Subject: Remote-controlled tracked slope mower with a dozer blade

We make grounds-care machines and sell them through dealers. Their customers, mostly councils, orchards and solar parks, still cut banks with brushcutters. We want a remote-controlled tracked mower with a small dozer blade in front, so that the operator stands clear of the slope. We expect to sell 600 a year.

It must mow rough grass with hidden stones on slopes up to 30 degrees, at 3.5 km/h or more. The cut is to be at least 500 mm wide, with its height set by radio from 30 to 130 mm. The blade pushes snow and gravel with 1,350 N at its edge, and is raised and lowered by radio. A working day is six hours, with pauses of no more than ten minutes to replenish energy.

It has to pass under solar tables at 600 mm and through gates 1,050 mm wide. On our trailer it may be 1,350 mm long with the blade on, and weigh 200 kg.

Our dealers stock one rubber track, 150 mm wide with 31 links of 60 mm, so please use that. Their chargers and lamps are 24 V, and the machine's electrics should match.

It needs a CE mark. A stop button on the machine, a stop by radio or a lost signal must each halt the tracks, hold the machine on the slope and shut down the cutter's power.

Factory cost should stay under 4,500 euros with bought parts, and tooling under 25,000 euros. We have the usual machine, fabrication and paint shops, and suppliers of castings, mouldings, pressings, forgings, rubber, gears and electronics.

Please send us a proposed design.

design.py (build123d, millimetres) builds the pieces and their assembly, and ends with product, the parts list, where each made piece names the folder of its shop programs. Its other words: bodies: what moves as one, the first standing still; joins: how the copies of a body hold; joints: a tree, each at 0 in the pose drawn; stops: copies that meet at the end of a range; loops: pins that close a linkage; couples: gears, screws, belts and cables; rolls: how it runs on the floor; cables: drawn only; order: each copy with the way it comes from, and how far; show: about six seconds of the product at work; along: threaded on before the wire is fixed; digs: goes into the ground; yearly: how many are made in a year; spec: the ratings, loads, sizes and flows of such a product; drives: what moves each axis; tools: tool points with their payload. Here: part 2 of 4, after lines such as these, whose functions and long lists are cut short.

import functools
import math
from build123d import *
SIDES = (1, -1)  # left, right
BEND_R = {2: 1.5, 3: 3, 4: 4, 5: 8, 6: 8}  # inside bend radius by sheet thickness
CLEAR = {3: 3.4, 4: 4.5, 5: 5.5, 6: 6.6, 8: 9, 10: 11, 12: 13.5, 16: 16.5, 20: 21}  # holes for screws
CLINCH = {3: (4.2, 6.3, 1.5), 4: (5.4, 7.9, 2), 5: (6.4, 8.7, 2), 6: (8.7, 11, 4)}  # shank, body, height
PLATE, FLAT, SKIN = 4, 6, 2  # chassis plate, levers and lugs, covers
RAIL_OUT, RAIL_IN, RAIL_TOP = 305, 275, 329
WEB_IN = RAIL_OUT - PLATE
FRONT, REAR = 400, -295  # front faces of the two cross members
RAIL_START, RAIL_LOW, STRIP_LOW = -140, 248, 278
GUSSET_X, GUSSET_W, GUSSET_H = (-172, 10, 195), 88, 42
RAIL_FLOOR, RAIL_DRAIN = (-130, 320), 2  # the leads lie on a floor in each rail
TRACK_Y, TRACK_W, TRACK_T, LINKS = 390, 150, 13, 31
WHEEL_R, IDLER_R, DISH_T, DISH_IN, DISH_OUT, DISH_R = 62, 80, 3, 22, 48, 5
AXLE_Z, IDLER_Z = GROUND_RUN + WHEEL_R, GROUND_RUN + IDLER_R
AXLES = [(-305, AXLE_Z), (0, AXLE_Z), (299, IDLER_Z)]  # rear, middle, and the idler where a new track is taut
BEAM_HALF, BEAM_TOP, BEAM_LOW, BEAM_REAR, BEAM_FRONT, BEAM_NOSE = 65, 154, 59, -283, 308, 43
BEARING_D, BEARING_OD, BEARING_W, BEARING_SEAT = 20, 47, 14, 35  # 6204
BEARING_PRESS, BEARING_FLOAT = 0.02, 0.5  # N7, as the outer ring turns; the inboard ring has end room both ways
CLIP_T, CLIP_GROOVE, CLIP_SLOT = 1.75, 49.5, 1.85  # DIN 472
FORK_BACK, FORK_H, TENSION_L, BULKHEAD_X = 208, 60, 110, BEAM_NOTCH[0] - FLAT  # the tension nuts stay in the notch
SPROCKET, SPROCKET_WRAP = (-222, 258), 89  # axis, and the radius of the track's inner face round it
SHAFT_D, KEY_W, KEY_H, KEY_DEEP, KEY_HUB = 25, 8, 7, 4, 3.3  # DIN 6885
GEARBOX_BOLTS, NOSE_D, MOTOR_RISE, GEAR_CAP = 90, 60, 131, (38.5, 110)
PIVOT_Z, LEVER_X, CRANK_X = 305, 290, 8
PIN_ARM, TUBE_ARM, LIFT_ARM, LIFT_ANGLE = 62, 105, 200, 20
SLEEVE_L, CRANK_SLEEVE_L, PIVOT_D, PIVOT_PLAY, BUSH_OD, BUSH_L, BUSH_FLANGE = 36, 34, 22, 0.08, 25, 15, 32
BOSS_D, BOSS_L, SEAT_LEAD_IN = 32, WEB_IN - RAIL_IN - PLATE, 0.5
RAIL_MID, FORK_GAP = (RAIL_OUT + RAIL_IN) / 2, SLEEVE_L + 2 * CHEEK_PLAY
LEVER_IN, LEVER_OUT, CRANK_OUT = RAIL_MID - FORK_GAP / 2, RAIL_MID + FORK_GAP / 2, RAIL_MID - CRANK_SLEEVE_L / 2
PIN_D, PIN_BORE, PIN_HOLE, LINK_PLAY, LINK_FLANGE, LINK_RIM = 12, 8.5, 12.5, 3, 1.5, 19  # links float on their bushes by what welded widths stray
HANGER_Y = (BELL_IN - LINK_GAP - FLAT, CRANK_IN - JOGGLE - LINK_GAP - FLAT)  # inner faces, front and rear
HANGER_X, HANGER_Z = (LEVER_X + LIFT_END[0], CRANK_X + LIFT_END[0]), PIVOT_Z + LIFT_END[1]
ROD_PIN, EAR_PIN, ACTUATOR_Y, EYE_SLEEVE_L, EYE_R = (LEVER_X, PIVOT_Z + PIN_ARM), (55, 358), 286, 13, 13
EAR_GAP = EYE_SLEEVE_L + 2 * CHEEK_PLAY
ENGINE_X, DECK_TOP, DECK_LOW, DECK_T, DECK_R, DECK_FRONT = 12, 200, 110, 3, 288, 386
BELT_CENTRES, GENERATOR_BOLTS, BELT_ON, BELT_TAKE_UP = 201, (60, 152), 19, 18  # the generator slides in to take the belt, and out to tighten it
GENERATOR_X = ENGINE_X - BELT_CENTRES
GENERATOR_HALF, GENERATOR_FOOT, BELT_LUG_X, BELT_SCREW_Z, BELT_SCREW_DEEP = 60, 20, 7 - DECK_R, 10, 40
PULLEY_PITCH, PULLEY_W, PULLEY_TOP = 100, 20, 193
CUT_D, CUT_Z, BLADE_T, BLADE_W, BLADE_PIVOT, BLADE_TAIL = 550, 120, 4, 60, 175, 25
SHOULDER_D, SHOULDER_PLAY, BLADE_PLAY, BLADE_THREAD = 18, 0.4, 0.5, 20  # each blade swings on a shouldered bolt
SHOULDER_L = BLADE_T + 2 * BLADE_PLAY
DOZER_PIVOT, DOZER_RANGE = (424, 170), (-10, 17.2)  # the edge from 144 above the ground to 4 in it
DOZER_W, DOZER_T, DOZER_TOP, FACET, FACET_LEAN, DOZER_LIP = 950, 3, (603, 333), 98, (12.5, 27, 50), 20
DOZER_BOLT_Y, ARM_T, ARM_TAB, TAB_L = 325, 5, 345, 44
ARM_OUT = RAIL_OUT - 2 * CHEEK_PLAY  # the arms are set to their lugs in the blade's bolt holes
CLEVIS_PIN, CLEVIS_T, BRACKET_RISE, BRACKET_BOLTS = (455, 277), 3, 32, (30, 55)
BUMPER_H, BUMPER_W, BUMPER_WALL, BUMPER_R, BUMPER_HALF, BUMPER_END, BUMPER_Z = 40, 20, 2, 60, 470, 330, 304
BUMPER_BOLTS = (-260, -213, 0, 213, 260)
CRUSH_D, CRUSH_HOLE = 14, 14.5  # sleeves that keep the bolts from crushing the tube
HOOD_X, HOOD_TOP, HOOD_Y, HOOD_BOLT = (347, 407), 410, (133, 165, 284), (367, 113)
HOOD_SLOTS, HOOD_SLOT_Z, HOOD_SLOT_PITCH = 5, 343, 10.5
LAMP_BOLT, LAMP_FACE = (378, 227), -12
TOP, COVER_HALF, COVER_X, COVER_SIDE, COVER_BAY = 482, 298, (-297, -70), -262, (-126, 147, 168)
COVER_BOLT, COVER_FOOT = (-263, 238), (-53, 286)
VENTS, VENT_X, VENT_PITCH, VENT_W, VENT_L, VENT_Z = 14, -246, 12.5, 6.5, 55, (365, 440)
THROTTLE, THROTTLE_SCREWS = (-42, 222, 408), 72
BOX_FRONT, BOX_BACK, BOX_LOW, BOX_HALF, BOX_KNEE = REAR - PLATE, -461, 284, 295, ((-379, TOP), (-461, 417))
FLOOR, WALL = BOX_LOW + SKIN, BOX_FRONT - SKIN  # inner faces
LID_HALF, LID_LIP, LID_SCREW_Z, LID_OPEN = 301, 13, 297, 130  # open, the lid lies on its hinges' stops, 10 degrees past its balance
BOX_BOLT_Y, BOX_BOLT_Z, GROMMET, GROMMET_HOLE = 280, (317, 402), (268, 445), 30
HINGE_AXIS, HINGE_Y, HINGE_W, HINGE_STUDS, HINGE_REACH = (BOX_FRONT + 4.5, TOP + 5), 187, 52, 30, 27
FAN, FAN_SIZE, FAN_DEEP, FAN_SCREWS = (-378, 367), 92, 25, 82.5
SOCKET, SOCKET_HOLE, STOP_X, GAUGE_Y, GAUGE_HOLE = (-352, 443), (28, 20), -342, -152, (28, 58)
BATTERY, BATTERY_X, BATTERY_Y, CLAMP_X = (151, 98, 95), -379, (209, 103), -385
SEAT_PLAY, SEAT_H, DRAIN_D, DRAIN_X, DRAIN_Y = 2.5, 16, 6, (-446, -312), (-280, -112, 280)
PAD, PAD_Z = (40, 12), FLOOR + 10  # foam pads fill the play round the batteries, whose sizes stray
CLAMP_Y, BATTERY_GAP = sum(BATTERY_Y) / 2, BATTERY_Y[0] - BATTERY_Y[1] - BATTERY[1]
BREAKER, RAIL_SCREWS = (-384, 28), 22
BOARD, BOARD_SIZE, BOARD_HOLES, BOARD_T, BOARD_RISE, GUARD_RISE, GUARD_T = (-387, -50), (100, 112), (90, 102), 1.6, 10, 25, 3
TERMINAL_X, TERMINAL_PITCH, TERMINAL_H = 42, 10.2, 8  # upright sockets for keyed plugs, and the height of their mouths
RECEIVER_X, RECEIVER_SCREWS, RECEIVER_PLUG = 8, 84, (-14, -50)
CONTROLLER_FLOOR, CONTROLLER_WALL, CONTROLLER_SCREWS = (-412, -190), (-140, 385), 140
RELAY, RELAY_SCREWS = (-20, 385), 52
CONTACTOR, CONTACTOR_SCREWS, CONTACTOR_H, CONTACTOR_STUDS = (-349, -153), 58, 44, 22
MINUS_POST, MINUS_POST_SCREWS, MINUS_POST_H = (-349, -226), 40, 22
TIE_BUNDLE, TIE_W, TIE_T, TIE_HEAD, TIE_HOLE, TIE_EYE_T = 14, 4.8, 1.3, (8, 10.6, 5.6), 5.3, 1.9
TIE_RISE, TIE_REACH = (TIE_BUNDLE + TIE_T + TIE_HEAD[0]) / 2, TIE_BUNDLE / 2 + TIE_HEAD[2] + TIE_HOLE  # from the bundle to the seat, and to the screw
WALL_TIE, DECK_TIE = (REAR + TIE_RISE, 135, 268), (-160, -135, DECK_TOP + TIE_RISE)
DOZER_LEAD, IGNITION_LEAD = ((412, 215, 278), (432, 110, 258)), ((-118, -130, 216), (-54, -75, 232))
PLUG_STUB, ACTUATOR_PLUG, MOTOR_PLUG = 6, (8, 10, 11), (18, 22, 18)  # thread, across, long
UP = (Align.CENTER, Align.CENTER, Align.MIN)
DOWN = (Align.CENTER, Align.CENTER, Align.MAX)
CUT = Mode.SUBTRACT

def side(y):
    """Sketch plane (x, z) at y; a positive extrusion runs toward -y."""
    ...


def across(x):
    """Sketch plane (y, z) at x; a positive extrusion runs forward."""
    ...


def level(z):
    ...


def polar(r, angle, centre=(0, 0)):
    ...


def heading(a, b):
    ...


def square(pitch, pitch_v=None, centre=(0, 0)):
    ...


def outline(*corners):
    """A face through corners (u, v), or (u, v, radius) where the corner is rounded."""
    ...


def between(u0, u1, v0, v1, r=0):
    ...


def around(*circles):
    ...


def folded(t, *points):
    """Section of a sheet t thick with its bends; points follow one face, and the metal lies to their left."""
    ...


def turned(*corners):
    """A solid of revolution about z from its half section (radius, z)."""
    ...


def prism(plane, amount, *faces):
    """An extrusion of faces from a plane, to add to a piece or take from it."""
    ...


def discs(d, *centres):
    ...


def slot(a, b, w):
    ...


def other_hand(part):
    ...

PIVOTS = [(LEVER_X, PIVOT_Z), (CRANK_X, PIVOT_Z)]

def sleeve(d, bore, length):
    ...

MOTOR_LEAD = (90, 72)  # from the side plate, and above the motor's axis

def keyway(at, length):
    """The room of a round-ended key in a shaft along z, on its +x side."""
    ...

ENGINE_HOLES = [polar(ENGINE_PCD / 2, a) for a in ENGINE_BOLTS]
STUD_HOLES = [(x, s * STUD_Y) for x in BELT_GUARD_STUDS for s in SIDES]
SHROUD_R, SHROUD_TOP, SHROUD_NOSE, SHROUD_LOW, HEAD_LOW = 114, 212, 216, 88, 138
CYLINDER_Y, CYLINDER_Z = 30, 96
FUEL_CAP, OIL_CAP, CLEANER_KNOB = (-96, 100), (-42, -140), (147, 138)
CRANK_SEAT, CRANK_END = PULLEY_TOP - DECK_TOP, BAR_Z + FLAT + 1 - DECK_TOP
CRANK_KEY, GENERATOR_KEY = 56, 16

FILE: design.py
@functools.cache
def make_engine_shroud():
    nose = SHROUD_NOSE - 24

    def roof(lift):
        return prism(side(150), 300, outline((-130, 0), (240, 0), (240, 172 + lift), (120, SHROUD_TOP + lift, 300), (-130, SHROUD_TOP + lift)))

    with BuildPart() as shroud:
        add(prism(level(SHROUD_LOW), 130, around((0, 0, SHROUD_R), (95, -40, 62), (nose, -50, 24), (nose, 58, 24))))
        add(roof(0), mode=Mode.INTERSECT)
        walls = [f for f in shroud.faces() if abs(f.normal_at().Z) < 0.1]
        fillet([e for f in walls for e in f.edges() if e.bounding_box().min.Z > HEAD_LOW], 11)
        add(prism(side(150), 300, outline((45, 0), (240, 0), (240, HEAD_LOW + 8), (75, HEAD_LOW - 4, 20), (45, SHROUD_LOW))), mode=CUT)  # room for the cylinder
        for lift, plan in ((2, outline((60, -66), (196, -46, 10), (196, 54, 10), (60, 66))), (3.5, outline((100, -52), (150, 4, 8), (100, 56), (125, 4))), (3.5, outline((140, -42), (188, 4, 8), (140, 48), (165, 4)))):
            with BuildPart():  # raised panel and its chevrons
                add(prism(level(HEAD_LOW + 20), 80, plan))
                add(roof(lift), mode=Mode.INTERSECT)
        add(prism(level(SHROUD_TOP - 4), 6, *[slot((x, y), (x, y + 13), 4) for x in (80, 89, 98) for y in (-87, 68)]), mode=CUT)  # louvres
        with Locations((22, -100, SHROUD_LOW)):  # dome over the starter pinion
            add(turned((0, 0), (30, 0), (30, 72, 29), (0, 72)))
    return shroud.part


def make_recoil_starter():
    base, top, high, wall = 93, 74, 46, 3
    with BuildPart() as recoil:
        add(turned((base - wall, 0), (base + 5, 0), (base + 5, 4), (base - 1, 4), (top, high, 6), (0, high), (0, high - wall), (top - wall + 1, high - wall)))
        with BuildSketch(level(high)):  # slots in the top, in six fields
            with PolarLocations(0, 6):
                add([between(math.sqrt(36 ** 2 - v * v) if abs(v) < 15 else 46, math.sqrt(65 ** 2 - v * v), v - 2.4, v + 2.4) for v in (-19, -9.5, 0, 9.5, 19)])
        extrude(amount=-wall, mode=CUT)
        windows = [Rot(0, 0, 45 * field + 8.6 * k) * prism(across(top - 8), 30, between(-4.6, 4.6, z, z + 8)) for field in range(8) for k in range(4) for z in (8, 18.5, 29)]
        add(windows, mode=CUT)
        add(turned((0, 4), (62, 4), (62, 34), (28, 34), (28, high - 1), (0, high - 1)))  # rope reel
        add(turned((0, high - 1), (31, high - 1), (31, high + 1, 1), (0, high + 1)))
        with PolarLocations(base + 1, 4, start_angle=15):  # feet with their bolts
            add(turned((0, 4), (9, 4), (9, 7), (5.5, 7), (5.5, 12, 1), (0, 12)))
        with Locations(Location(Plane((-52, -52, 26), x_dir=(0.6, -0.8, 0), z_dir=(-0.76, -0.57, 0.31)))):  # rope guide and handle
            add(turned((0, 0), (10, 0), (7, 26), (10, 52), (0, 52)))
            with Locations(Location((0, 0, 56), (0, 0, -12))):
                add(prism(side(9), 18, around((-36, -3, 7), (36, -3, 7), (0, 0, 11))))
    with BuildPart() as seated:
        with Locations((0, 0, SHROUD_TOP)):
            add(recoil.part)
        add(make_engine_shroud(), mode=CUT)
    return seated.part


@functools.cache
def make_engine_block():
    y, z = CYLINDER_Y, CYLINDER_Z
    with BuildPart() as block:
        add(turned((0, 0), (116, 0), (116, 14), (100, 18), (100, 40), (106, 40), (106, 48), (100, 48), (100, SHROUD_LOW), (0, SHROUD_LOW)))  # sump and crankcase
        add(prism(across(76), 140, between(y - 38, y + 38, z - 38, z + 34, 14)))  # cylinder and head
        for x in range(104, 200, 11):
            add(prism(across(x), 3.5, between(y - 78, y + 48, z - 50, z + 37, 14)))  # fins
        add(prism(across(208), 9, between(y - 48, y + 48, z - 52, z + 40, 12)))
        with BuildPart() as cover:  # rocker cover
            add(prism(across(217), 22, outline((y - 41, z - 22, 22), (y, z - 58, 34), (y + 41, z - 22, 22), (y + 41, z + 28, 14), (y - 41, z + 28, 14))))
            fillet(cover.faces().sort_by(Axis.X)[-1].edges(), 6)
        add(prism(across(239), 1.5, around((y, z - 14, 22), (y + 17, z + 5, 12), (y - 17, z + 5, 12))))  # its raised panel
        add(prism(across(217), 2, *discs(12, *square(78, 74, (y, z - 6)))))  # its bolts
        with BuildSketch(across(219)):
            with Locations(*square(78, 74, (y, z - 6))):
                RegularPolygon(4, 6, major_radius=False)
        extrude(amount=5)
        with Locations(Location(Plane((190, y - 58, z + 22), z_dir=(1, 0, 0)))):  # spark plug in its shielded cap
            add(turned((0, 0), (7.5, 0), (7.5, 28), (8.5, 28), (8.5, 31), (7.5, 31), (7.5, 44, 2), (0, 44)))
        add(prism(side(y + 108), 72, *discs(34, (186, z + 6))))  # carburettor, float bowl and solenoid
        add(prism(level(z - 42), 80, *discs(44, (186, y + 82))))
        add(prism(across(186), 42, *discs(14, (y + 82, z - 4))))
        add(prism(level(22), SHROUD_LOW - 22, *discs(56, (22, -104))))  # starter motor
        add(prism(level(40), 30, between(20, 70, 80, 128, 8)))  # governor and throttle plate
        add(prism(level(70), 60, *discs(8, (30, 122), (58, 120))))
        add(prism(level(130), 2, outline((22, 114, 3), (64, 114, 3), (64, 140, 8), (22, 132, 3))))  # its top plate and cable clamp
        add(prism(across(24), 8, *discs(11, (126, 136))))
        add(prism(level(0), 40, *discs(32.2, (0, 0))), mode=CUT)
        add(prism(level(0), 22, *discs(8, *ENGINE_HOLES)), mode=CUT)
        add(make_engine_shroud(), mode=CUT)
    return block.part


def make_air_cleaner():
    low, high = CYLINDER_Z + 38, 205
    with BuildPart() as cleaner:
        add(prism(level(low + 16), high - low - 16, outline((68, 112, 20), (222, 86, 24), (222, 178, 32), (68, 178, 26))))
        fillet(cleaner.faces().sort_by(Axis.Z)[-1].edges(), 12)
        add(prism(level(low), 16, outline((66, 110, 22), (224, 84, 26), (224, 180, 34), (66, 180, 28))))
        with BuildSketch(level(high + 4)):  # knob
            with Locations(CLEANER_KNOB):
                Circle(18)
                with PolarLocations(21, 6):
                    Circle(6, mode=CUT)
        extrude(amount=10)
        add(prism(level(high), 4, *discs(26, CLEANER_KNOB)))
        add([make_engine_shroud(), make_engine_block()], mode=CUT)
    return cleaner.part


def make_silencer():
    with BuildPart() as silencer:
        add(prism(level(38), 92, between(88, 232, -160, -62)))
        fillet(silencer.edges(), 14)
        add(prism(side(-62), -20, *discs(30, (176, CYLINDER_Z))))  # exhaust port
        add(prism(across(232), 1.5, between(-144, -78, 70, 114, 10)))  # pressed panel round the outlet
        add(prism(across(232), 8, *discs(28, (-112, 90))))
        add(prism(across(212), 28, *discs(22, (-112, 90))), mode=CUT)
        add(prism(across(229), 3, *[slot((y, 54), (y, 64), 5) for y in range(-136, -84, 12)]), mode=CUT)
        add([make_engine_shroud(), make_engine_block()], mode=CUT)
    return silencer.part


def make_fuel_tank():
    with BuildPart() as tank:
        add(prism(level(105), 95, outline((-142, -112, 40), (-70, -112, 14), (-70, 112, 14), (-142, 112, 40))))
        fillet(tank.faces().sort_by(Axis.Z)[-1].edges(), 10)
        with Locations(FUEL_CAP):  # neck and cap
            add(turned((0, 100), (33, 100, 8), (33, 204, 12), (22, 208), (22, 215), (28, 215), (28, 237, 5), (0, 237)))
            with PolarLocations(28, 10):
                add(prism(level(216), 15, between(-2, 2, -2.5, 2.5)))
        with Locations(Location(Plane((*OIL_CAP, 172), z_dir=(-0.08, -0.3, 1)))):  # oil filler and dipstick
            add(turned((0, -150), (9, -150), (9, -8), (20, -4), (20, 14, 4), (0, 14)))
            with PolarLocations(20, 12):
                add(prism(level(-2), 12, between(-2, 1.5, -2, 2)))
        add(prism(level(140), 12, outline((-82, -100), (-46, -140), (-34, -126), (-70, -90))))  # its stay
        add([make_engine_shroud(), make_engine_block()], mode=CUT)
    return tank.part


def engine_shaft(end, key_l):
    r = SHAFT_D / 2
    with BuildPart() as shaft:
        add(turned((0, end), (r - 0.5, end), (r, end + 0.5), (r, CRANK_SEAT), (16, CRANK_SEAT), (16, 39.8), (0, 39.8)))
        add(keyway((CRANK_SEAT + end) / 2, key_l), mode=CUT)
        add(prism(level(end), 26, *discs(10, (0, 0))), mode=CUT)  # M10
    return shaft.part


def make_crankshaft():
    return engine_shaft(CRANK_END, CRANK_KEY)


GENERATOR_END = CRANK_SEAT - PULLEY_W + 1
ROTOR_D, ROTOR_Z, ROTOR_L, AIR_GAP = 64, 26, 50, 0.2


def make_generator():
    with BuildPart() as generator:
        with BuildSketch():  # foot, whose bolts lie outside the belt's guard
            RectangleRounded(2 * GENERATOR_HALF, 2 * GENERATOR_HALF, 10)
            RectangleRounded(GENERATOR_BOLTS[0] + 24, GENERATOR_BOLTS[1] + 24, 10)
        extrude(amount=GENERATOR_FOOT)
        with BuildSketch(level(GENERATOR_FOOT)):
            Circle(55)
            with PolarLocations(56, 20):
                Rectangle(8, 4)
        extrude(amount=62)
        add(turned((0, 82), (60, 82), (60, 96, 8), (0, 96)))
        add(prism(level(96), 16, between(-30, 30, -38, 38, 6)))  # rectifier and regulator
        add(prism(level(0), 40, *discs(32.2, (0, 0))), mode=CUT)
        add(prism(level(ROTOR_Z - AIR_GAP), ROTOR_L + 2 * AIR_GAP, *discs(ROTOR_D + 2 * AIR_GAP, (0, 0))), mode=CUT)
        add(prism(level(0), GENERATOR_FOOT, *discs(8, *square(*GENERATOR_BOLTS))), mode=CUT)
        add(prism(across(-GENERATOR_HALF), BELT_SCREW_DEEP, *discs(8, (0, BELT_SCREW_Z))), mode=CUT)
    return generator.part


def make_generator_shaft():
    with BuildPart() as shaft:
        add(engine_shaft(GENERATOR_END, GENERATOR_KEY))
        add(prism(level(ROTOR_Z), ROTOR_L, *discs(ROTOR_D, (0, 0))))  # magnet rotor
    return shaft.part


# ---------------------------------------------------------------- dozer
DOZER_LINE = [DOZER_TOP]  # the front face's creases, from the top down to the scraping edge
for lean in FACET_LEAN:
    DOZER_LINE.append(polar(FACET, lean - 90, DOZER_LINE[-1]))


def facet(k, down, behind=0):
    """The point that lies down the facet k and behind its front face."""
    return polar(-behind, FACET_LEAN[k], polar(down, FACET_LEAN[k] - 90, DOZER_LINE[k]))


def on_facet(k, down, y=0, behind=0):
    """A plane there: z is the facet's forward normal, x runs down it."""
    (x, z), (nx, nz) = facet(k, down, behind), polar(1, FACET_LEAN[k])
    return Plane((x, y, z), x_dir=(nz, 0, -nx), z_dir=(nx, 0, nz))


BRACKET_PIN = facet(1, FACET / 2, BRACKET_RISE)
DOZER_LENGTH = math.dist(CLEVIS_PIN, BRACKET_PIN)


def make_dozer_blade():
    with BuildPart() as blade:
        with BuildSketch(side(DOZER_W / 2)):
            add(folded(DOZER_T, *DOZER_LINE[::-1], facet(0, 0, DOZER_LIP)))
        extrude(amount=DOZER_W)
        for k in (0, 2):
            add(prism(on_facet(k, FACET / 2), -DOZER_T, *discs(CLEAR[10], *[(0, s * DOZER_BOLT_Y) for s in SIDES])), mode=CUT)
        add(prism(on_facet(1, 0), -DOZER_T, *discs(CLEAR[8], *[(down, 0) for down in BRACKET_BOLTS])), mode=CUT)
    return blade.part


@functools.cache
def make_left_dozer_arm():
    x, z = DOZER_PIVOT
    edge, root, mid = DOZER_T + ARM_T + BEND_R[ARM_T] + 2, 58, FACET / 2
    with BuildPart() as arm:
        with BuildSketch(side(ARM_OUT)):  # the arm spreads into a rib behind the blade
            add(outline((x - 22, z + 22, 22), (x - 22, z - 22, 22), (*facet(1, FACET - 14, root + 8), 30), (*facet(2, mid + TAB_L / 2, root - 20), 8), facet(2, mid + TAB_L / 2, edge),
                        facet(2, 0, edge), facet(1, 0, edge), facet(0, mid - TAB_L / 2, edge), (*facet(0, mid - TAB_L / 2, root - 20), 8), (facet(0, FACET, root)[0] - 6, z + 22, 30)))
            add(discs(PIN_BORE, DOZER_PIVOT), mode=CUT)
        extrude(amount=ARM_T)
        for k in (0, 2):  # tabs, folded outward
            seat = on_facet(k, mid - TAB_L / 2)
            with BuildSketch(Plane(seat.origin, x_dir=(0, 1, 0), z_dir=seat.x_dir)):
                add(folded(ARM_T, (ARM_TAB, -DOZER_T), (ARM_OUT - ARM_T, -DOZER_T), (ARM_OUT - ARM_T, -edge - 8)))
            extrude(amount=TAB_L)
            add(prism(on_facet(k, mid, DOZER_BOLT_Y, DOZER_T), -ARM_T, *discs(CLEAR[10], (0, 0))), mode=CUT)
    return arm.part


def make_right_dozer_arm():
    return other_hand(make_left_dozer_arm())


def clevis(top, low, pin):
    """A folded fork: its web stands on x = 0 from low to top, and its cheeks reach forward to the pin."""
    half, root = FORK_GAP / 2 + CLEVIS_T, CLEVIS_T + BEND_R[CLEVIS_T] + 2
    with BuildPart() as fork:
        with BuildSketch(level(low)):
            add(folded(CLEVIS_T, (root, half), (0, half), (0, -half), (root, -half)))
        extrude(amount=top - low)
        for y in (half, CLEVIS_T - half):
            with BuildSketch(side(y)):
                add(around((root + 4, top - 4, 4), (root + 4, low + 4, 4), (*pin, EYE_R)))
                add(between(root, root + 4, low, top))
                add(discs(PIN_BORE, pin), mode=CUT)
            extrude(amount=CLEVIS_T)
    return fork.part


def make_bumper_clevis():
    top, face = BUMPER_H / 2, FRONT + BUMPER_W
    half = FORK_GAP / 2 - BEND_R[CLEVIS_T] - 1
    with BuildPart() as fork:
        add(clevis(top - 2, -top, (CLEVIS_PIN[0] - face, CLEVIS_PIN[1] - BUMPER_Z)))
        with BuildSketch(side(half)):  # hook over the bumper
            add(folded(CLEVIS_T, (CLEVIS_T, top - 10), (CLEVIS_T, top + CLEVIS_T + 1.5), (4 - BUMPER_W, top + CLEVIS_T + 1.5)))
        extrude(amount=2 * half)
        add(prism(across(0), CLEVIS_T, *discs(CLEAR[8], (0, 0))), mode=CUT)
    return fork.part


def make_blade_clevis():
    holes = [FACET / 2 - down for down in BRACKET_BOLTS]
    with BuildPart() as fork:
        add(clevis(holes[0] + 14, holes[1] - 16, (BRACKET_RISE - DOZER_T, 0)))
        add(prism(across(0), CLEVIS_T, *discs(CLEAR[8], *[(0, z) for z in holes])), mode=CUT)
    return fork.part


# ---------------------------------------------------------------- bumper, lamp hood and motor cover
def make_bumper():
    x, y = FRONT + BUMPER_W / 2, BUMPER_HALF - BUMPER_W / 2
    with BuildPart() as bumper:
        with BuildLine() as line:
            FilletPolyline((BUMPER_END, -y), (x, -y), (x, y), (BUMPER_END, y), radius=BUMPER_R)
        with BuildSketch(Plane((BUMPER_END, -y, 0), x_dir=(0, 1, 0), z_dir=(1, 0, 0))):
            RectangleRounded(BUMPER_W, BUMPER_H, 2 * BUMPER_WALL)
            RectangleRounded(BUMPER_W - 2 * BUMPER_WALL, BUMPER_H - 2 * BUMPER_WALL, BUMPER_WALL, mode=CUT)
        sweep(path=line.wire())
        add(prism(across(FRONT), BUMPER_W, *discs(CLEAR[8], *[(v, 0) for v in BUMPER_BOLTS])), mode=CUT)
        add(prism(across(FRONT), BUMPER_WALL, *discs(CRUSH_HOLE, *[(v, 0) for v in BUMPER_BOLTS])), mode=CUT)
    return bumper.part


def make_bumper_sleeve():
    return sleeve(CRUSH_D, PIN_BORE, BUMPER_W - BUMPER_WALL)


def make_lamp_hood():
    (back, face), (foot, knee, tip) = HOOD_X, HOOD_Y
    edge, low = face - SKIN - BEND_R[SKIN], RAIL_TOP + SKIN
    lean = (knee - foot) / (HOOD_TOP - low)
    with BuildPart() as hood:
        with BuildSketch(across(back)):
            add(folded(SKIN, (tip, HOOD_TOP), (knee, HOOD_TOP), (foot, low), (-foot, low), (-knee, HOOD_TOP), (-tip, HOOD_TOP)))
        extrude(amount=edge - back)
        for s in SIDES:
            with BuildSketch(side(s * tip)):  # the fronts fold down
                add(folded(SKIN, (face, HOOD_TOP - 6), (face, HOOD_TOP), (edge - 5, HOOD_TOP)))
            extrude(amount=s * (tip - knee - 3))
            with BuildSketch(across(face)):
                add(outline((s * (knee - 5 * lean), HOOD_TOP - 5), (s * foot, low), (s * (tip - 22), low, 3), (s * tip, HOOD_TOP - 20, 10), (s * tip, HOOD_TOP - 5)))
                for z in [HOOD_SLOT_Z + k * HOOD_SLOT_PITCH for k in range(HOOD_SLOTS)]:
                    start = foot + 16 + (z - low) * lean
                    add(slot((s * start, z), (s * (start + 90), z), 6), mode=CUT)
            extrude(amount=-SKIN)
        add(prism(level(low), -SKIN, *discs(CLEAR[8], *[(HOOD_BOLT[0], s * HOOD_BOLT[1]) for s in SIDES])), mode=CUT)
    return hood.part

def make_motor_cover():
    (back, face), (bay_x, bay_y, wing_y) = COVER_X, COVER_BAY
    bend = SKIN + BEND_R[SKIN]
    low, edge, flat, inner = RAIL_TOP + SKIN, face - bend, COVER_HALF - bend, COVER_HALF - SKIN - 0.5
    vents = [VENT_X + k * VENT_PITCH for k in range(VENTS)]
    cap_x, cap_z = GEAR_CAP[0], SPROCKET[1] + GEAR_CAP[1]
    with BuildPart() as cover:
        with BuildSketch(across(COVER_SIDE)):  # top and sides
            add(folded(SKIN, (COVER_HALF, low), (COVER_HALF, TOP), (-COVER_HALF, TOP), (-COVER_HALF, low)))
        extrude(amount=edge - 1 - COVER_SIDE)
        add(prism(level(TOP), -SKIN, outline((back, -flat, 26), (edge, -flat), (edge, flat), (back, flat, 26))))
        for s in SIDES:
            with BuildSketch(side(s * (flat - 1))):  # front wing
                add(folded(SKIN, (face, TOP - 10), (face, TOP), (edge - 5, TOP)))
            extrude(amount=s * (flat - 1 - wing_y))
            with BuildSketch(across(face)):
                add(outline((s * wing_y, TOP - bend - 1), (s * wing_y, RAIL_TOP - 7, 14), (s * (LEVER_IN - 10), RAIL_TOP - 7, 3), (s * (LEVER_IN - 10), RAIL_TOP + 7, 3),
                            (s * (inner), RAIL_TOP + 7), (s * (inner), TOP - bend - 1)))
            extrude(amount=-SKIN)
            with BuildSketch(side(s * (inner))):  # foot on the rail
                add(folded(SKIN, (face - SKIN, RAIL_TOP + 12), (face - SKIN, RAIL_TOP), (COVER_FOOT[0] + 10, RAIL_TOP)))
            extrude(amount=s * (inner - RAIL_IN - 1))
            add(prism(side(s * COVER_HALF), s * SKIN, between(edge - 5, face, low, TOP - bend - 1)))  # the side closes the corner
            with BuildSketch(side(s * COVER_HALF)):  # vents, and room for the gearbox's cap
                add([slot((x, z - (VENT_L - VENT_W) / 2), (x, z + (VENT_L - VENT_W) / 2), VENT_W) for x in vents for z in VENT_Z if z > TOP - 60 or abs(x - SPROCKET[0] - s * cap_x) > (20 if s > 0 else 35)])
                add(discs(30, (SPROCKET[0] + cap_x, cap_z)) if s > 0 else between(COVER_SIDE - 20, COVER_SIDE + 28, low - 20, cap_z + 30, 8))
            extrude(amount=s * SKIN, mode=CUT)
        with BuildSketch(level(TOP)):  # engine bay, hinge notches, bolts
            add(outline((face + 5, wing_y), (edge, wing_y), (edge, bay_y, 16), (bay_x, bay_y, 18), (bay_x, -bay_y, 18), (edge, -bay_y, 16), (edge, -wing_y), (face + 5, -wing_y)))
            add([between(back - 5, back + 10, s * HINGE_Y - HINGE_W / 2 - 3, s * HINGE_Y + HINGE_W / 2 + 3, 3) for s in SIDES])
            add(discs(CLEAR[6], *[(COVER_BOLT[0], s * COVER_BOLT[1]) for s in SIDES]))
        extrude(amount=-SKIN, mode=CUT)
        add(prism(level(low), -SKIN, *discs(CLEAR[6], *[(COVER_FOOT[0], s * COVER_FOOT[1]) for s in SIDES])), mode=CUT)
        add(prism(across(face), -SKIN, *discs(CLEAR[5], *[(THROTTLE[1] + s * THROTTLE_SCREWS / 2, THROTTLE[2]) for s in SIDES])), mode=CUT)
    return cover.part


def make_lamp_pane():
    with BuildPart() as pane:
        add(prism(across(LAMP_FACE), -4, between(-41, 41, 19, 59, 4)))
        add(prism(across(LAMP_FACE - 2), -2, between(-43, 43, 17, 61, 5)))  # rim under the bezel
    return pane.part


def make_lamp():
    """Bought; origin on its bolt, on the cross member."""
    with BuildPart() as lamp:
        add(prism(across(LAMP_FACE), -40, between(-46, 46, 14, 64, 7)))
        add(prism(across(LAMP_FACE - 40), -11, *[between(y - 1.5, y + 1.5, 18, 60) for y in range(-27, 28, 9)]))  # fins
        add(prism(level(0), 3, between(-32, 11, -16, 16, 4)))  # foot
        add(prism(level(0), 14, between(-30, -24, -14, 14)))
        add(make_lamp_pane(), mode=CUT)
        add(prism(level(0), 3, *discs(CLEAR[8], (0, 0))), mode=CUT)
    return lamp.part


def make_lamp_lens():
    with BuildPart() as lens:
        add(make_lamp_pane())
        add(prism(across(LAMP_FACE), 1.5, *discs(12, *[(y, z) for y in range(-33, 34, 13) for z in (30, 48)])))
    return lens.part


def make_throttle_body():
    """Bought; origin on the lever's axis."""
    back = COVER_X[1] - THROTTLE[0]
    with BuildPart() as body:
        with BuildSketch(across(back)):
            add(slot((-THROTTLE_SCREWS / 2, 0), (THROTTLE_SCREWS / 2, 0), 16))
            add(discs(CLEAR[5], *[(s * THROTTLE_SCREWS / 2, 0) for s in SIDES]), mode=CUT)
        extrude(amount=2)
        with BuildSketch(side(14)):
            Circle(21)
            add(between(back, 0, -8, 8) + between(-9, 1, -34, 0))
        extrude(amount=10)
        with BuildSketch(side(20)):  # friction knob
            Circle(16)
            with PolarLocations(17, 16):
                Circle(2, mode=CUT)
        extrude(amount=6)
        add(prism(side(4), 18, *discs(8, (0, 0))))
        add(prism(side(-10), 5, *discs(34, (0, 0))))
        add(prism(side(-15), 3, *discs(14, (0, 0))))
        with Locations(Location(Plane((0, 20, 0), z_dir=(0, 1, 0)))):
            add(screw_head(4))
    return body.part


def make_throttle_lever():
    with BuildPart() as lever:
        add(prism(side(4), 14, around((0, 0, 20), (*polar(48, 78), 7))))
        add(prism(side(8), 22, around((*polar(50, 80), 7), (*polar(62, 68), 7))))
        add(prism(side(4), 14, *discs(8.1, (0, 0))), mode=CUT)
    return lever.part


# ---------------------------------------------------------------- rear box
HINGE_SCREW_Y = [s * HINGE_Y + k * HINGE_STUDS / 2 for s in SIDES for k in SIDES]
HINGE_LID_X, HINGE_NUTS = HINGE_AXIS[0] - HINGE_REACH - 2, [(y, HINGE_AXIS[1] - HINGE_REACH) for y in HINGE_SCREW_Y]
FLOOR_NUTS = {3: square(*BOARD_HOLES, BOARD), 4: [(BREAKER[0], BREAKER[1] + s * RAIL_SCREWS / 2) for s in SIDES],
              5: [(x, y + s * pitch / 2) for (x, y), pitch in ((CONTROLLER_FLOOR, CONTROLLER_SCREWS), (CONTACTOR, CONTACTOR_SCREWS), (MINUS_POST, MINUS_POST_SCREWS)) for s in SIDES],
              6: [(CLAMP_X, CLAMP_Y)]}
WALL_NUTS = [(y + s * pitch / 2, z) for (y, z), pitch in ((CONTROLLER_WALL, CONTROLLER_SCREWS), (RELAY, RELAY_SCREWS)) for s in SIDES]
SLOPE = heading(*BOX_KNEE)
GAUGE_AT = polar(math.dist(*BOX_KNEE) / 2, SLOPE, BOX_KNEE[0])


def on_slope(x, z, y=0):
    """A plane on the lid's sloping facet: z outward, x up the slope."""
    (dx, dz) = polar(-1, SLOPE)
    return Plane((x, y, z), x_dir=(dx, 0, dz), z_dir=(-dz, 0, dx))


def make_box_tray():
    lip, top = BOX_BACK + SKIN, TOP - SKIN - 2
    with BuildPart() as tray:
        with BuildSketch(side(BOX_HALF)):
            add(folded(SKIN, (lip, BOX_LOW + 22), (lip, BOX_LOW), (BOX_FRONT, BOX_LOW), (BOX_FRONT, top), (BOX_FRONT - 15, top)))
        extrude(amount=2 * BOX_HALF)
        add(prism(level(BOX_LOW), SKIN, *[hole for m, spots in FLOOR_NUTS.items() for hole in discs(CLINCH[m][0], *spots)]), mode=CUT)
        add(prism(level(BOX_LOW), SKIN, *discs(DRAIN_D, *[(x, y) for x in DRAIN_X for y in DRAIN_Y])), mode=CUT)  # drains
        with BuildSketch(across(BOX_FRONT)):
            add(discs(CLINCH[5][0], *WALL_NUTS, *HINGE_NUTS))
            add(discs(CLEAR[8], *[(s * BOX_BOLT_Y, z) for s in SIDES for z in BOX_BOLT_Z]) + discs(GROMMET_HOLE, *[(s * GROMMET[0], GROMMET[1]) for s in SIDES]))
        extrude(amount=-SKIN, mode=CUT)
        add(prism(across(lip), SKIN, *discs(CLINCH[5][0], (0, LID_SCREW_Z))), mode=CUT)
    return tray.part


def box_end(*cutouts):
    (knee_x, _), (_, knee_z) = BOX_KNEE
    with BuildPart() as end:
        with BuildSketch(side(SKIN / 2)):
            add(outline((BOX_BACK + 4, BOX_LOW, 2), (BOX_FRONT, BOX_LOW, 4.5), (BOX_FRONT, TOP - 4, 2), (knee_x + 1.5, TOP - 4, 3), (BOX_BACK + 4, knee_z - 2, 3)))
            add(discs(CLEAR[4], *square(FAN_SCREWS, centre=FAN)) + list(cutouts), mode=CUT)
            with BuildSketch(mode=CUT):  # fan grille: two rings and a hub on three spokes
                with Locations(FAN):
                    for r in (40, 29, 18):
                        Circle(r)
                        Circle(r - (6.5 if r > 20 else 11), mode=CUT)
                    with PolarLocations(21, 3, start_angle=90):
                        Rectangle(42, 4.5, mode=CUT)
        extrude(amount=SKIN)
    return end.part


def make_left_box_end():
    (x, z), (w, h) = SOCKET, SOCKET_HOLE
    return box_end(between(x - w / 2, x + w / 2, z - h / 2, z + h / 2, 1))


def make_right_box_end():
    return box_end()


def make_lid():
    line = [(BOX_FRONT - 1, TOP), *BOX_KNEE, (BOX_BACK, BOX_LOW)]
    flat = LID_HALF - SKIN - BEND_R[SKIN]
    with BuildPart() as lid:
        with BuildSketch(side(flat)):
            add(folded(SKIN, *line))
        extrude(amount=2 * flat)
        for k, (a, b) in enumerate(zip(line, line[1:])):  # a lip at each end of each facet, mitred at the creases
            (dx, dz), long = polar(1, heading(a, b)), math.dist(a, b)
            start, end = 2.5 * (k > 0), long - 2.5 * (k < 2)
            for s in SIDES:
                with BuildSketch(Plane((a[0] + dx * start, 0, a[1] + dz * start), x_dir=(0, 1, 0), z_dir=(dx, 0, dz))):
                    section = [(s * LID_HALF, LID_LIP), (s * LID_HALF, 0), (s * (flat - 3), 0)]
                    add(folded(SKIN, *section[::-s]))
                extrude(amount=end - start)
        for (x, z), lean in zip(BOX_KNEE, ((180 + SLOPE % 360) / 2 + 90, (SLOPE % 360 + 270) / 2 + 90)):
            mitre = outline(*[polar(w, lean + 90, polar(deep, lean, (x, z))) for deep, w in ((4.2, -0.9), (20, -0.9), (20, 0.9), (4.2, 0.9))])
            for s in SIDES:
                add(prism(side(s * LID_HALF), s * SKIN, mitre), mode=CUT)
        add(prism(level(TOP), -SKIN, *discs(22.3, (STOP_X, 0)), *discs(CLEAR[5], *[(HINGE_LID_X, y) for y in HINGE_SCREW_Y])), mode=CUT)
        add(prism(on_slope(*GAUGE_AT, GAUGE_Y), -SKIN, between(-GAUGE_HOLE[0] / 2, GAUGE_HOLE[0] / 2, -GAUGE_HOLE[1] / 2, GAUGE_HOLE[1] / 2)), mode=CUT)
        add(prism(across(BOX_BACK), SKIN, *discs(CLEAR[5] + 1, (0, LID_SCREW_Z))), mode=CUT)
    return lid.part


def make_battery_clamp():
    half = (BATTERY_Y[0] - BATTERY_Y[1] + BATTERY[1]) / 2 - 4
    with BuildPart() as clamp:
        with BuildSketch(side(half)):
            add(folded(SKIN, (-18, 13), (-18, 0), (18, 0), (18, 13)))
        extrude(amount=2 * half)
        fillet(clamp.edges().filter_by(Axis.X).group_by(Axis.Z)[-1], 5)
        Cylinder(CLEAR[6] / 2, SKIN, align=UP, mode=CUT)
    return clamp.part


def make_battery_seat():
    """A channel on the box's floor; the batteries stand in it side by side between its two lips, with the clamp's bolt between them."""
    half = (BATTERY_Y[0] - BATTERY_Y[1] + BATTERY[1]) / 2 + SEAT_PLAY + SKIN
    with BuildPart() as seat:
        with BuildSketch(across(BATTERY_X - BATTERY[0] / 2 + 5)):
            add(folded(SKIN, (CLAMP_Y - half, SEAT_H), (CLAMP_Y - half, 0), (CLAMP_Y + half, 0), (CLAMP_Y + half, SEAT_H)))
        extrude(amount=BATTERY[0] - 10)
        fillet(seat.edges().filter_by(Axis.Y).group_by(Axis.Z)[-1], 5)
        add(prism(level(0), SKIN, *discs(12, (CLAMP_X, CLAMP_Y))), mode=CUT)
    return seat.part


def make_control_board():
    with BuildPart() as board:
        with BuildSketch():
            RectangleRounded(*BOARD_SIZE, 3)
            add(discs(3.2, *square(*BOARD_HOLES)), mode=CUT)
        extrude(amount=BOARD_T)
    return board.part


def make_board_guard():
    w, h = BOARD_SIZE
    with BuildPart() as guard:
        with BuildSketch():
            RectangleRounded(w + 2, h + 2, 5)
            add([between(s * (TERMINAL_X - 7), s * (w / 2 + 10), 10 - h / 2, h / 2 - 10, 3) for s in SIDES], mode=CUT)  # open over the plugs
            add(discs(CLEAR[3], *square(*BOARD_HOLES), *[(RECEIVER_X, s * RECEIVER_SCREWS / 2) for s in SIDES]), mode=CUT)
        extrude(amount=GUARD_T)
    return guard.part


# ---------------------------------------------------------------- bought parts of the box
def hinge_leaf(knuckles, pin):
    """Origin on the pin, which lies along y; the leaf runs toward -x under it."""
    with BuildPart() as leaf:
        add(prism(level(-5), 5, between(-HINGE_REACH - 13, -5.4, -HINGE_W / 2, HINGE_W / 2, 3)))
        for y0, y1 in knuckles:
            add(prism(side(y1), y1 - y0, *discs(10, (0, 0)), between(-8, 0, -5, 0)))
        if pin:
            add(prism(side(HINGE_W / 2), HINGE_W, *discs(4, (0, 0))))
        else:
            add(prism(side(HINGE_W / 2), HINGE_W, *discs(4.1, (0, 0))), mode=CUT)
    return leaf.part


def make_hinge_lid_leaf():
    with BuildPart() as leaf:
        add(hinge_leaf([(-17, -6), (6, 17)], False))
        add(prism(level(-5), -10, *discs(5, *[(HINGE_LID_X - HINGE_AXIS[0], s * HINGE_STUDS / 2) for s in SIDES])))
    return leaf.part


def make_hinge_wall_leaf():
    back = BOX_FRONT - HINGE_AXIS[0]
    with BuildPart() as leaf:
        add(prism(across(back), 4.5, between(-HINGE_W / 2, HINGE_W / 2, -HINGE_REACH - 10, -7.5, 3)))
        for y0, y1 in ((-HINGE_W / 2, -17.2), (-5.8, 5.8), (17.2, HINGE_W / 2)):
            add(prism(side(y1), y1 - y0, *discs(10, (0, 0)), between(back + 1, 0, -12, 0)))
            add(prism(side(y1), y1 - y0, outline((0, 0), (2, -4), polar(9, 165 - LID_OPEN), polar(9, 180 - LID_OPEN))))  # heel, which stops the open lid
        add(prism(side(HINGE_W / 2), HINGE_W, *discs(4, (0, 0))))
        add(prism(across(back), 4.5, *discs(CLEAR[5], *[(s * HINGE_STUDS / 2, -HINGE_REACH) for s in SIDES])), mode=CUT)
    return leaf.part


def make_fan():
    with BuildPart() as fan:
        with BuildSketch():
            RectangleRounded(FAN_SIZE, FAN_SIZE, 5)
            add(discs(4.3, *square(FAN_SCREWS)), mode=CUT)
        extrude(amount=FAN_DEEP)
        Cylinder(44, FAN_DEEP, align=UP, mode=CUT)
        Cylinder(18.5, FAN_DEEP - 2, align=UP)
        with PolarLocations(31, 4, start_angle=45):
            Box(28, 4, 3, align=UP)  # struts
        with PolarLocations(29.5, 7):
            with Locations((0, 0, 13)):
                Box(25, 20, 1.5, rotation=(40, 0, 0))  # blades
    return fan.part


def make_battery():
    long, wide, high = BATTERY
    with BuildPart() as battery:
        for z0, z1, sunk in ((0, high - 15, 0), (high - 15, high - 14, 0.6), (high - 14, high, 0)):  # case, seam and lid
            add(prism(level(z0), z1 - z0, between(sunk - long / 2, long / 2 - sunk, sunk - wide / 2, wide / 2 - sunk, 4)))
        add(prism(level(high), 5, *discs(12, *[(long / 2 - 26, s * 35) for s in SIDES])))  # terminals
    return battery.part


def make_foam_pad(squeezed):
    with BuildPart() as pad:
        Box(*PAD, squeezed, align=UP)
    return pad.part


def make_din_rail():
    """Top-hat rail 35 x 7.5, EN 60715."""
    with BuildPart() as rail:
        with BuildSketch(side(20)):
            add(outline((-17.5, 7.5), (-17.5, 6.5), (-13.5, 6.5), (-13.5, 0), (13.5, 0), (13.5, 6.5), (17.5, 6.5), (17.5, 7.5), (12.5, 7.5), (12.5, 1), (-12.5, 1), (-12.5, 7.5)))
        extrude(amount=40)
        add(prism(level(0), 1, *discs(CLEAR[4], *[(0, s * RAIL_SCREWS / 2) for s in SIDES])), mode=CUT)
    return rail.part


def make_breaker():
    with BuildPart() as breaker:
        with BuildSketch(side(18)):
            add(outline((-41, 2), (-16.5, 2), (-16.5, 6.5), (-17.5, 6.5), (-17.5, 7.5), (17.5, 7.5), (17.5, 6.5), (16.5, 6.5), (16.5, 2), (41, 2), (41, 52, 3), (22.5, 52), (22.5, 74, 2),
                        (-22.5, 74, 2), (-22.5, 52), (-41, 52, 3)))
        extrude(amount=36)
        add(prism(side(15), 30, outline((0, 73), (14, 73), (18, 84, 2), (10, 86, 2))))  # toggle
        add(prism(level(52), -6, *discs(7, *square(62, 18))), mode=CUT)  # terminal screws
    return breaker.part


def make_motor_controller():
    half = CONTROLLER_SCREWS / 2
    with BuildPart() as controller:
        with BuildSketch(side(half - 9)):
            add(between(-35, 35, 0, 32, 3))
            add([between(x - 1.5, x + 1.5, 30, 38) for x in range(-28, 29, 8)])  # fins
        extrude(amount=2 * half - 18)
        add(prism(level(0), 3, between(-22, 22, -half - 7, half + 7, 5)))
        add(prism(level(0), 3, *discs(CLEAR[5], (0, half), (0, -half))), mode=CUT)
    return controller.part


def make_starter_relay():
    half = RELAY_SCREWS / 2
    with BuildPart() as relay:
        add(prism(level(0), 3, slot((0, -half), (0, half), 16)))
        add(prism(level(0), 40, between(-19, 19, -18, 18, 8)))
        add(prism(across(-19), -12, *discs(6, (-10, 24), (10, 24))))  # studs with their nuts
        add(prism(across(-19), -6, *discs(11, (-10, 24), (10, 24))))
        add(prism(level(0), 3, *discs(CLEAR[5], (0, half), (0, -half))), mode=CUT)
    return relay.part


def stud_block(d, high, screws, *studs):
    """A round body on a foot for two M5 screws, with M8 studs and their nuts on top."""
    with BuildPart() as block:
        add(prism(level(0), 3, around((0, -screws / 2, 7), (0, 0, d / 2), (0, screws / 2, 7), (0, 0, d / 2))))
        add(turned((0, 0), (d / 2, 0), (d / 2, high, 3), (0, high)))
        with BuildSketch(level(high)):
            with Locations(*[(0, y) for y in studs]):
                RegularPolygon(6.5, 6, major_radius=False)
        extrude(amount=5)
        add(prism(level(high), 14, *discs(8, *[(0, y) for y in studs])))
        add(prism(level(0), 3, *discs(CLEAR[5], *[(0, s * screws / 2) for s in SIDES])), mode=CUT)
    return block.part


def make_contactor():
    return stud_block(42, CONTACTOR_H, CONTACTOR_SCREWS, *[s * CONTACTOR_STUDS / 2 for s in SIDES])


def make_minus_post():
    return stud_block(24, MINUS_POST_H, MINUS_POST_SCREWS, 0)


def make_receiver():
    half = RECEIVER_SCREWS / 2
    with BuildPart() as receiver:
        add(prism(level(0), 26, between(-26, 26, 6 - half, half - 6, 5)))
        fillet(receiver.faces().sort_by(Axis.Z)[-1].edges(), 2)
        add(prism(level(0), 3, slot((0, -half), (0, half), 11)))
        add(prism(level(0), 3, *discs(CLEAR[3], (0, half), (0, -half))), mode=CUT)
    return receiver.part


def panel_insert(hole, rim, high, deep):
    """A unit that snaps into a rectangular hole in the 2 mm sheet, whose face is z = 0."""
    u, v = hole[0] / 2 - 0.1, hole[1] / 2 - 0.1
    with BuildPart() as unit:
        add(prism(level(0), high, between(-u - rim[0], u + rim[0], -v - rim[1], v + rim[1], 2)))
        add(prism(level(0), -deep, between(-u, u, -v, v, 1.2)))
        for s in SIDES:  # barbs
            add(prism(side(4), 8, outline((s * (u - 1), -SKIN), (s * (u + 0.6), -SKIN), (s * (u - 0.2), -SKIN - 7), (s * (u - 1), -SKIN - 7))))
    return unit.part


def make_charging_socket():
    with BuildPart() as socket:
        add(panel_insert(SOCKET_HOLE, (7, 3), 3, 22))
        add(prism(level(3), 6, between(-14, 14, -12, 12, 3)))  # dust cap
        add(prism(across(-12), 24, *discs(5, (-11, 6.5))))  # its hinge
        with Locations(*[(s * 17.5, 0, 3) for s in SIDES]):
            add(screw_head(3))
    return socket.part


def make_battery_gauge():
    with BuildPart() as gauge:
        add(panel_insert(GAUGE_HOLE, (2.5, 2), 2.5, 12))
        add(prism(level(2.5), -0.6, between(-6, 9, -21, 21, 1), *discs(3.5, (-11, -18), (-11, -9), (-11, 0))), mode=CUT)  # window and keys
    return gauge.part


def make_stop_body():
    with BuildPart() as body:
        add(turned((0, -13), (11, -13), (11, 0), (30, 0), (30, 1), (18, 1), (18, 14, 2), (9.2, 14), (9.2, 4), (0, 4)))  # collar on its legend disc
    return body.part


def make_stop_head():
    with BuildPart() as head:
        add(turned((0, 10), (9, 10), (9, 20), (17, 20), (20, 24), (20, 37, 4), (0, 39)))
        with PolarLocations(21, 18):
            add(prism(level(24), 15, *discs(4, (0, 0))), mode=CUT)
    return head.part


def make_stop_nut():
    return make_washer(22, 29, 6)


def make_stop_contacts():
    with BuildPart() as contacts:
        add(prism(level(-13), -6, between(-10.5, 10.5, -10.5, 10.5, 9)))
        add(prism(level(-19), -28, between(-10, 10, -19, 19, 1)))
    return contacts.part


def make_grommet(hole, bore, panel):
    r, lip = hole / 2, (hole - bore) / 4
    return turned((bore / 2, 2.2), (bore / 2, -panel - 2.2), (r + lip, -panel - 2.2, 0.9), (r + lip, -panel), (r, -panel), (r, 0), (r + 2 * lip, 0), (r + 2 * lip, 2.2, 0.9))


def make_cable_tie():
    """The bundle runs along y; the eye seats at -x and lies toward -z."""
    r, (long, wide, high) = TIE_BUNDLE / 2, TIE_HEAD
    with BuildPart() as tie:
        with BuildSketch(side(TIE_W / 2)):
            add(outline((-r - TIE_T, -r - TIE_T), (r + TIE_T, -r - TIE_T, r + 1), (r + TIE_T, r + TIE_T, r + 1), (-r - TIE_T, r + TIE_T, r + 1)))
            Circle(r, mode=CUT)
        extrude(amount=TIE_W)
        add(prism(level(-r), -high, between(-TIE_RISE, long - TIE_RISE, -wide / 2, wide / 2, 1.6)))  # head
        with BuildSketch(across(-TIE_RISE)):  # eye
            add(around((0, -TIE_REACH, wide / 2), (0, -r - 3, 3)))
            add(discs(TIE_HOLE, (0, -TIE_REACH)), mode=CUT)
        extrude(amount=TIE_EYE_T)
    return tie.part


def make_lead_fitting(lead):
    """A fuse holder or a mated plug, in a lead of that diameter along z."""
    return turned((lead / 2, -24), (lead / 2 + 1.5, -24), (6, -17), (6, -4), (7, -4), (7, 4), (6, 4), (6, 17), (lead / 2 + 1.5, 24), (lead / 2, 24))


def make_plug(thread_d, d, long):
    """A moulded plug; origin on its socket's face."""
    return turned((0, -PLUG_STUB), (thread_d / 2, -PLUG_STUB), (thread_d / 2, 0), (d / 2, 0), (d / 2, long / 2), (0.35 * d, long), (0, long))


# ---------------------------------------------------------------- standard parts
PITCH = {3: 0.5, 4: 0.7, 5: 0.8, 6: 1, 8: 1.25, 10: 1.5, 12: 1.75, 16: 2, 20: 2.5}
HEX = {3: (5.5, 2, 2.4, 4), 4: (7, 2.8, 3.2, 5), 5: (8, 3.5, 4.7, 6.2), 6: (10, 4, 5.2, 7), 8: (13, 5.3, 6.8, 9.2), 10: (16, 6.4, 8.4, 11.4), 12: (18, 7.5, 10.8, 0),
       16: (24, 10, 14.8, 19.6), 20: (30, 12.5, 18, 24)}  # across flats, head, nut, nut with its nylon ring
FLANGED = {6: (10, 6.6, 14.2, 1.1), 8: (13, 8.1, 18, 1.2), 10: (15, 9.2, 22.3, 1.5)}  # DIN 6921: across flats, head, flange, its edge
PAN = {3: (5.6, 2.4), 4: (8, 3.1), 5: (9.5, 3.7)}  # ISO 7045


def hexagon(flats, high):
    edge = 0.062 * flats
    with BuildPart() as head:
        with BuildSketch():
            RegularPolygon(flats / 2, 6, major_radius=False)
        extrude(amount=high)
        add(turned((0, 0), (flats / 2, 0), (0.58 * flats, edge), (0.58 * flats, high - edge), (flats / 2, high), (0, high)), mode=Mode.INTERSECT)
    return head.part


def shank(d, length):
    tip = min(0.6, 0.12 * d)
    return turned((0, 0), (d / 2, 0), (d / 2, tip - length), (d / 2 - tip, -length), (0, -length))


def make_hex_bolt(d, length, head=None):
    with BuildPart() as bolt:
        add([hexagon(HEX[d][0], head or HEX[d][1]), shank(d, length)])
    return bolt.part


def make_flange_bolt(d, length):
    flats, high, flange, edge = FLANGED[d]
    with BuildPart() as bolt:
        add([hexagon(flats, high), shank(d, length), turned((0, 0), (flange / 2, 0), (flange / 2, edge), (flats / 2 - 0.5, edge + 0.25 * (flange - flats)), (0, edge + 0.25 * (flange - flats)))])
    return bolt.part


def make_blade_bolt():
    """Origin on the shoulder, which bears on the bar."""
    with BuildPart() as bolt:
        add([shank(10, BLADE_THREAD), turned((0, 0), (SHOULDER_D / 2, 0), (SHOULDER_D / 2, SHOULDER_L), (15, SHOULDER_L), (15, SHOULDER_L + 2), (0, SHOULDER_L + 3))])
        with Locations((0, 0, SHOULDER_L)):
            add(hexagon(19, 7))
    return bolt.part


def make_clinch_stud(d, length):
    """Its head lies flush in the sheet."""
    return turned((0, 0), (d / 2, 0), (d / 2, length - 0.6), (d / 2 - 0.6, length), (0, length))


def screw_head(d):
    across_head, high = PAN[d]
    with BuildPart() as head:
        add(turned((0, 0), (across_head / 2, 0), (across_head / 2, high, 0.55 * high), (0, high)))
        with Locations((0, 0, high)):
            for turn in (0, 90):
                Box(0.5 * across_head, 0.2 * d, high, rotation=(0, 0, turn), mode=CUT)  # cross recess
    return head.part


def make_pan_screw(d, length):
    with BuildPart() as screw:
        add([screw_head(d), shank(d, length)])
    return screw.part


def make_nut(d, locking=True):
    flats, _, high, ring = HEX[d]
    with BuildPart() as nut:
        add(hexagon(flats, high))
        if locking:
            add(turned((0.52 * d, high), (0.47 * flats, high), (0.4 * flats, ring), (0.52 * d, ring)))
        Cylinder(d / 2, high, align=UP, mode=CUT)
    return nut.part


def make_castle_nut():
    with BuildPart() as nut:
        add(hexagon(24, 13))
        Cylinder(11, 19, align=UP)
        Cylinder(8, 19, align=UP, mode=CUT)
        with Locations((0, 0, 13)):
            for turn in (0, 60, 120):
                Box(30, 4.5, 6, align=UP, rotation=(0, 0, turn), mode=CUT)
    return nut.part


def make_split_pin():
    """Along x through the nut's crown, with its legs opened."""
    with BuildPart() as pin:
        add(prism(across(-12), 25, *discs(3.6, (0, 0))))
        with Locations((-15, 0, 0)):
            Torus(2.7, 0.9)
        for s in SIDES:
            add(prism(level(-1.2), 2.4, outline((12, 0), (13.5, 0), (17, s * 7), (15.5, s * 7.6), (12, s * 1.2))))
    return pin.part


def make_washer(bore, d, t):
    with BuildPart() as washer:
        Cylinder(d / 2, t, align=UP)
        Cylinder(bore / 2, t, align=UP, mode=CUT)
    return washer.part


def make_clinch_nut(d):
    neck, body, high = CLINCH[d]
    return turned((d / 2, -0.9), (neck / 2, -0.9), (neck / 2, 0), (body / 2, 0), (body / 2, high), (d / 2, high))


def make_standoff(length):
    with BuildPart() as standoff:
        add([hexagon(5.5, length), shank(3, 6)])
        with Locations((0, 0, length)):
            Cylinder(1.5, 7, align=DOWN, mode=CUT)
    return standoff.part


def make_key(length):
    """Placed as it lies in a shaft along z."""
    return keyway(0, length)


def make_circlip():
    r = CLIP_GROOVE / 2
    with BuildPart() as clip:
        with BuildSketch():
            Circle(r)
            with Locations((0, -0.9)):
                Circle(r - 3.5, mode=CUT)
            add(discs(6.4, (6, -20.4), (-6, -20.4)))
            add(discs(2.5, (6.2, -20), (-6.2, -20)) + [between(-3.6, 3.6, -r - 1, 0)], mode=CUT)
        extrude(amount=CLIP_T)
    return clip.part


def make_pivot_bush():
    end = 1.5 - BUSH_L
    return turned((PIVOT_D / 2, end), (BUSH_OD / 2 - 0.2, end), (BUSH_OD / 2, end + 0.6), (BUSH_OD / 2, 0), (BUSH_FLANGE / 2, 0), (BUSH_FLANGE / 2, 1.5), (PIVOT_D / 2, 1.5, 1.2))


# ---------------------------------------------------------------- where each copy sits
X, Y, Z = Vector(1, 0, 0), Vector(0, 1, 0), Vector(0, 0, 1)
HERE = [Location()]


def at(x, y, z, way=Z):
    """A place whose z points along way: out of a screw's head, or away from the work under a nut."""
    return Location(Plane((x, y, z), x_dir=Y if abs(way.X) > 0.99 else Y.cross(way) if abs(way.Y) < 0.01 else X, z_dir=way))


def pair(x, y, z, way=0):
    """The left and the right copy; with way 1 their z points outward, with -1 inward."""
    return [at(x, s * y, z, Y * s * way) if way else Pos(x, s * y, z) for s in SIDES]


def axles(y, way, which=AXLES):
    """On each axle, y outward from the track's middle."""
    return [at(x, s * (TRACK_Y + y), z, Y * s * way) for s in SIDES for x, z in which]


def wheel_ends(y, way=1, which=AXLES):
    """On each axle, y to either side of the track's middle."""
    return [at(x, s * TRACK_Y + e * y, z, Y * e * way) for s in SIDES for x, z in which for e in SIDES]


def aimed(a, b, y=0):
    return Pos(a[0], y, a[1]) * Rot(0, -heading(a, b), 0)


def in_lead(a, b):
    """In the middle of a lead's run from a to b."""
    return Location(Plane((Vector(a) + Vector(b)) / 2, z_dir=Vector(b) - Vector(a)))


def on_deck(x, z, turn=0):
    return Pos(x, 0, z) * Rot(0, 0, turn)


def sprockets(y):
    return pair(SPROCKET[0], y, SPROCKET[1], 1)


def dozer_bolts(behind, turn):
    return [Location(on_facet(k, FACET / 2, s * DOZER_BOLT_Y, behind)) * Rot(turn, 0, 0) for s in SIDES for k in (0, 2)]


GEARMOTORS = [Pos(SPROCKET[0], s * WEB_IN, SPROCKET[1]) * Rot(0, 0, 90 - 90 * s) for s in SIDES]
ENGINE, GENERATOR = [on_deck(ENGINE_X, DECK_TOP)], [on_deck(GENERATOR_X, DECK_TOP)]
DECK_UNDER, SKIRT_FACE = DECK_TOP - DECK_T, DECK_FRONT - DECK_T
LIFTERS = [aimed(EAR_PIN, ROD_PIN, s * ACTUATOR_Y) for s in SIDES]
DOZER_LIFTER = [aimed(CLEVIS_PIN, BRACKET_PIN)]
CRANK_PIN = (CRANK_X, PIVOT_Z + PIN_ARM)
EAR_OUT, FORK_OUT, NUT_M12 = EAR_GAP / 2 + PLATE, FORK_GAP / 2 + CLEVIS_T, HEX[12][2]
HANGERS = list(zip(HANGER_X, HANGER_Y))
BLADE_SPOTS = [(ENGINE_X, s * BLADE_PIVOT) for s in SIDES]
STUD_SPOTS = [(ENGINE_X + x, y) for x, y in STUD_HOLES]
LAMPS = pair(*LAMP_BOLT, RAIL_TOP)
HINGES = pair(HINGE_AXIS[0], HINGE_Y, HINGE_AXIS[1])
STOP = [Pos(STOP_X, 0, TOP)]
FAN_SPOTS = square(FAN_SCREWS, centre=FAN)
RECEIVER_SPOTS = [(BOARD[0] + RECEIVER_X, BOARD[1] + s * RECEIVER_SCREWS / 2) for s in SIDES]
THROTTLE_SPOTS = [THROTTLE[1] + s * THROTTLE_SCREWS / 2 for s in SIDES]
BOX_SPOTS = [(s * BOX_BOLT_Y, z) for s in SIDES for z in BOX_BOLT_Z]
BATTERY_TOP = FLOOR + SKIN + BATTERY[2]
DOZER_CLEVISES = (CLEVIS_PIN, BRACKET_PIN)
TIES = pair(*WALL_TIE) + [Location(Plane(DECK_TIE, x_dir=Z, z_dir=Y))]
DOZER_PLUG, IGNITION_PLUG = [tuple((Vector(a) + Vector(b)) / 2) for a, b in (DOZER_LEAD, IGNITION_LEAD)]

LEAD_Y, LEAD_Z = WEB_IN - MOTOR_LEAD[0], SPROCKET[1] + MOTOR_RISE + MOTOR_LEAD[1]

PLACES = {
    # chassis
    "Left side plate": HERE, "Right side plate": HERE, "Front cross member": HERE, "Rear cross member": HERE,
    "Rail strip": pair(0, RAIL_IN + PLATE / 2, 0), "Motor plate": pair(0, WEB_IN - FLAT / 2, 0),
    "Pivot boss": [p for x, z in PIVOTS for p in pair(x, WEB_IN, z, -1)], "Rail floor": pair(0, WEB_IN - (BOSS_L + RAIL_DRAIN) / 2, STRIP_LOW),
    "Cover nut": [at(x, s * y, z, -Z) for (x, y), z in ((COVER_BOLT, TOP - SKIN - PLATE), (COVER_FOOT, RAIL_TOP - PLATE)) for s in SIDES],
    "Left track beam": [Pos(0, TRACK_Y, 0)], "Right track beam": [Pos(0, -TRACK_Y, 0)],
    "Bulkhead": pair(BULKHEAD_X, TRACK_Y, 0),
    "Dozer lug": pair(0, RAIL_OUT + FLAT / 2, 0),
    "Gusset": [Pos(x, s * (RAIL_OUT + FLAT * (x == GUSSET_X[-1])), BEAM_TOP) * Rot(0, 0, 90 - 90 * s) for s in SIDES for x in GUSSET_X],
    "Actuator ear": [Pos(EAR_PIN[0], s * ACTUATOR_Y + e * (EAR_GAP + PLATE) / 2, EAR_PIN[1]) for s in SIDES for e in SIDES],
    # wheels and tracks
    "Wheel hub": axles(0, 1), "Wheel dish": wheel_ends(DISH_IN, 1, AXLES[:2]), "Idler dish": wheel_ends(DISH_IN, 1, AXLES[2:]),
    "Bearing outer ring": wheel_ends(BEARING_SEAT), "Bearing inner ring": wheel_ends(BEARING_SEAT),
    "Circlip": [at(x, s * TRACK_Y + e * (BEARING_SEAT + BEARING_W + BEARING_FLOAT * (e != s)), z, Y * e) for s in SIDES for x, z in AXLES for e in SIDES],
    "Bearing spacer": axles(-BEARING_SEAT, 1),
    "Wheel spacer": wheel_ends(BEARING_SEAT + BEARING_W, 1, AXLES[:2]), "Idler spacer": wheel_ends(BEARING_SEAT + BEARING_W, 1, AXLES[2:]),
    "Axle bolt": axles(BEAM_HALF, 1), "Axle nut": axles(-BEAM_HALF, -1),
    "Tension fork": pair(AXLES[2][0], TRACK_Y, IDLER_Z), "Tension screw": [at(FORK_BACK + PLATE, s * TRACK_Y, IDLER_Z, X) for s in SIDES],
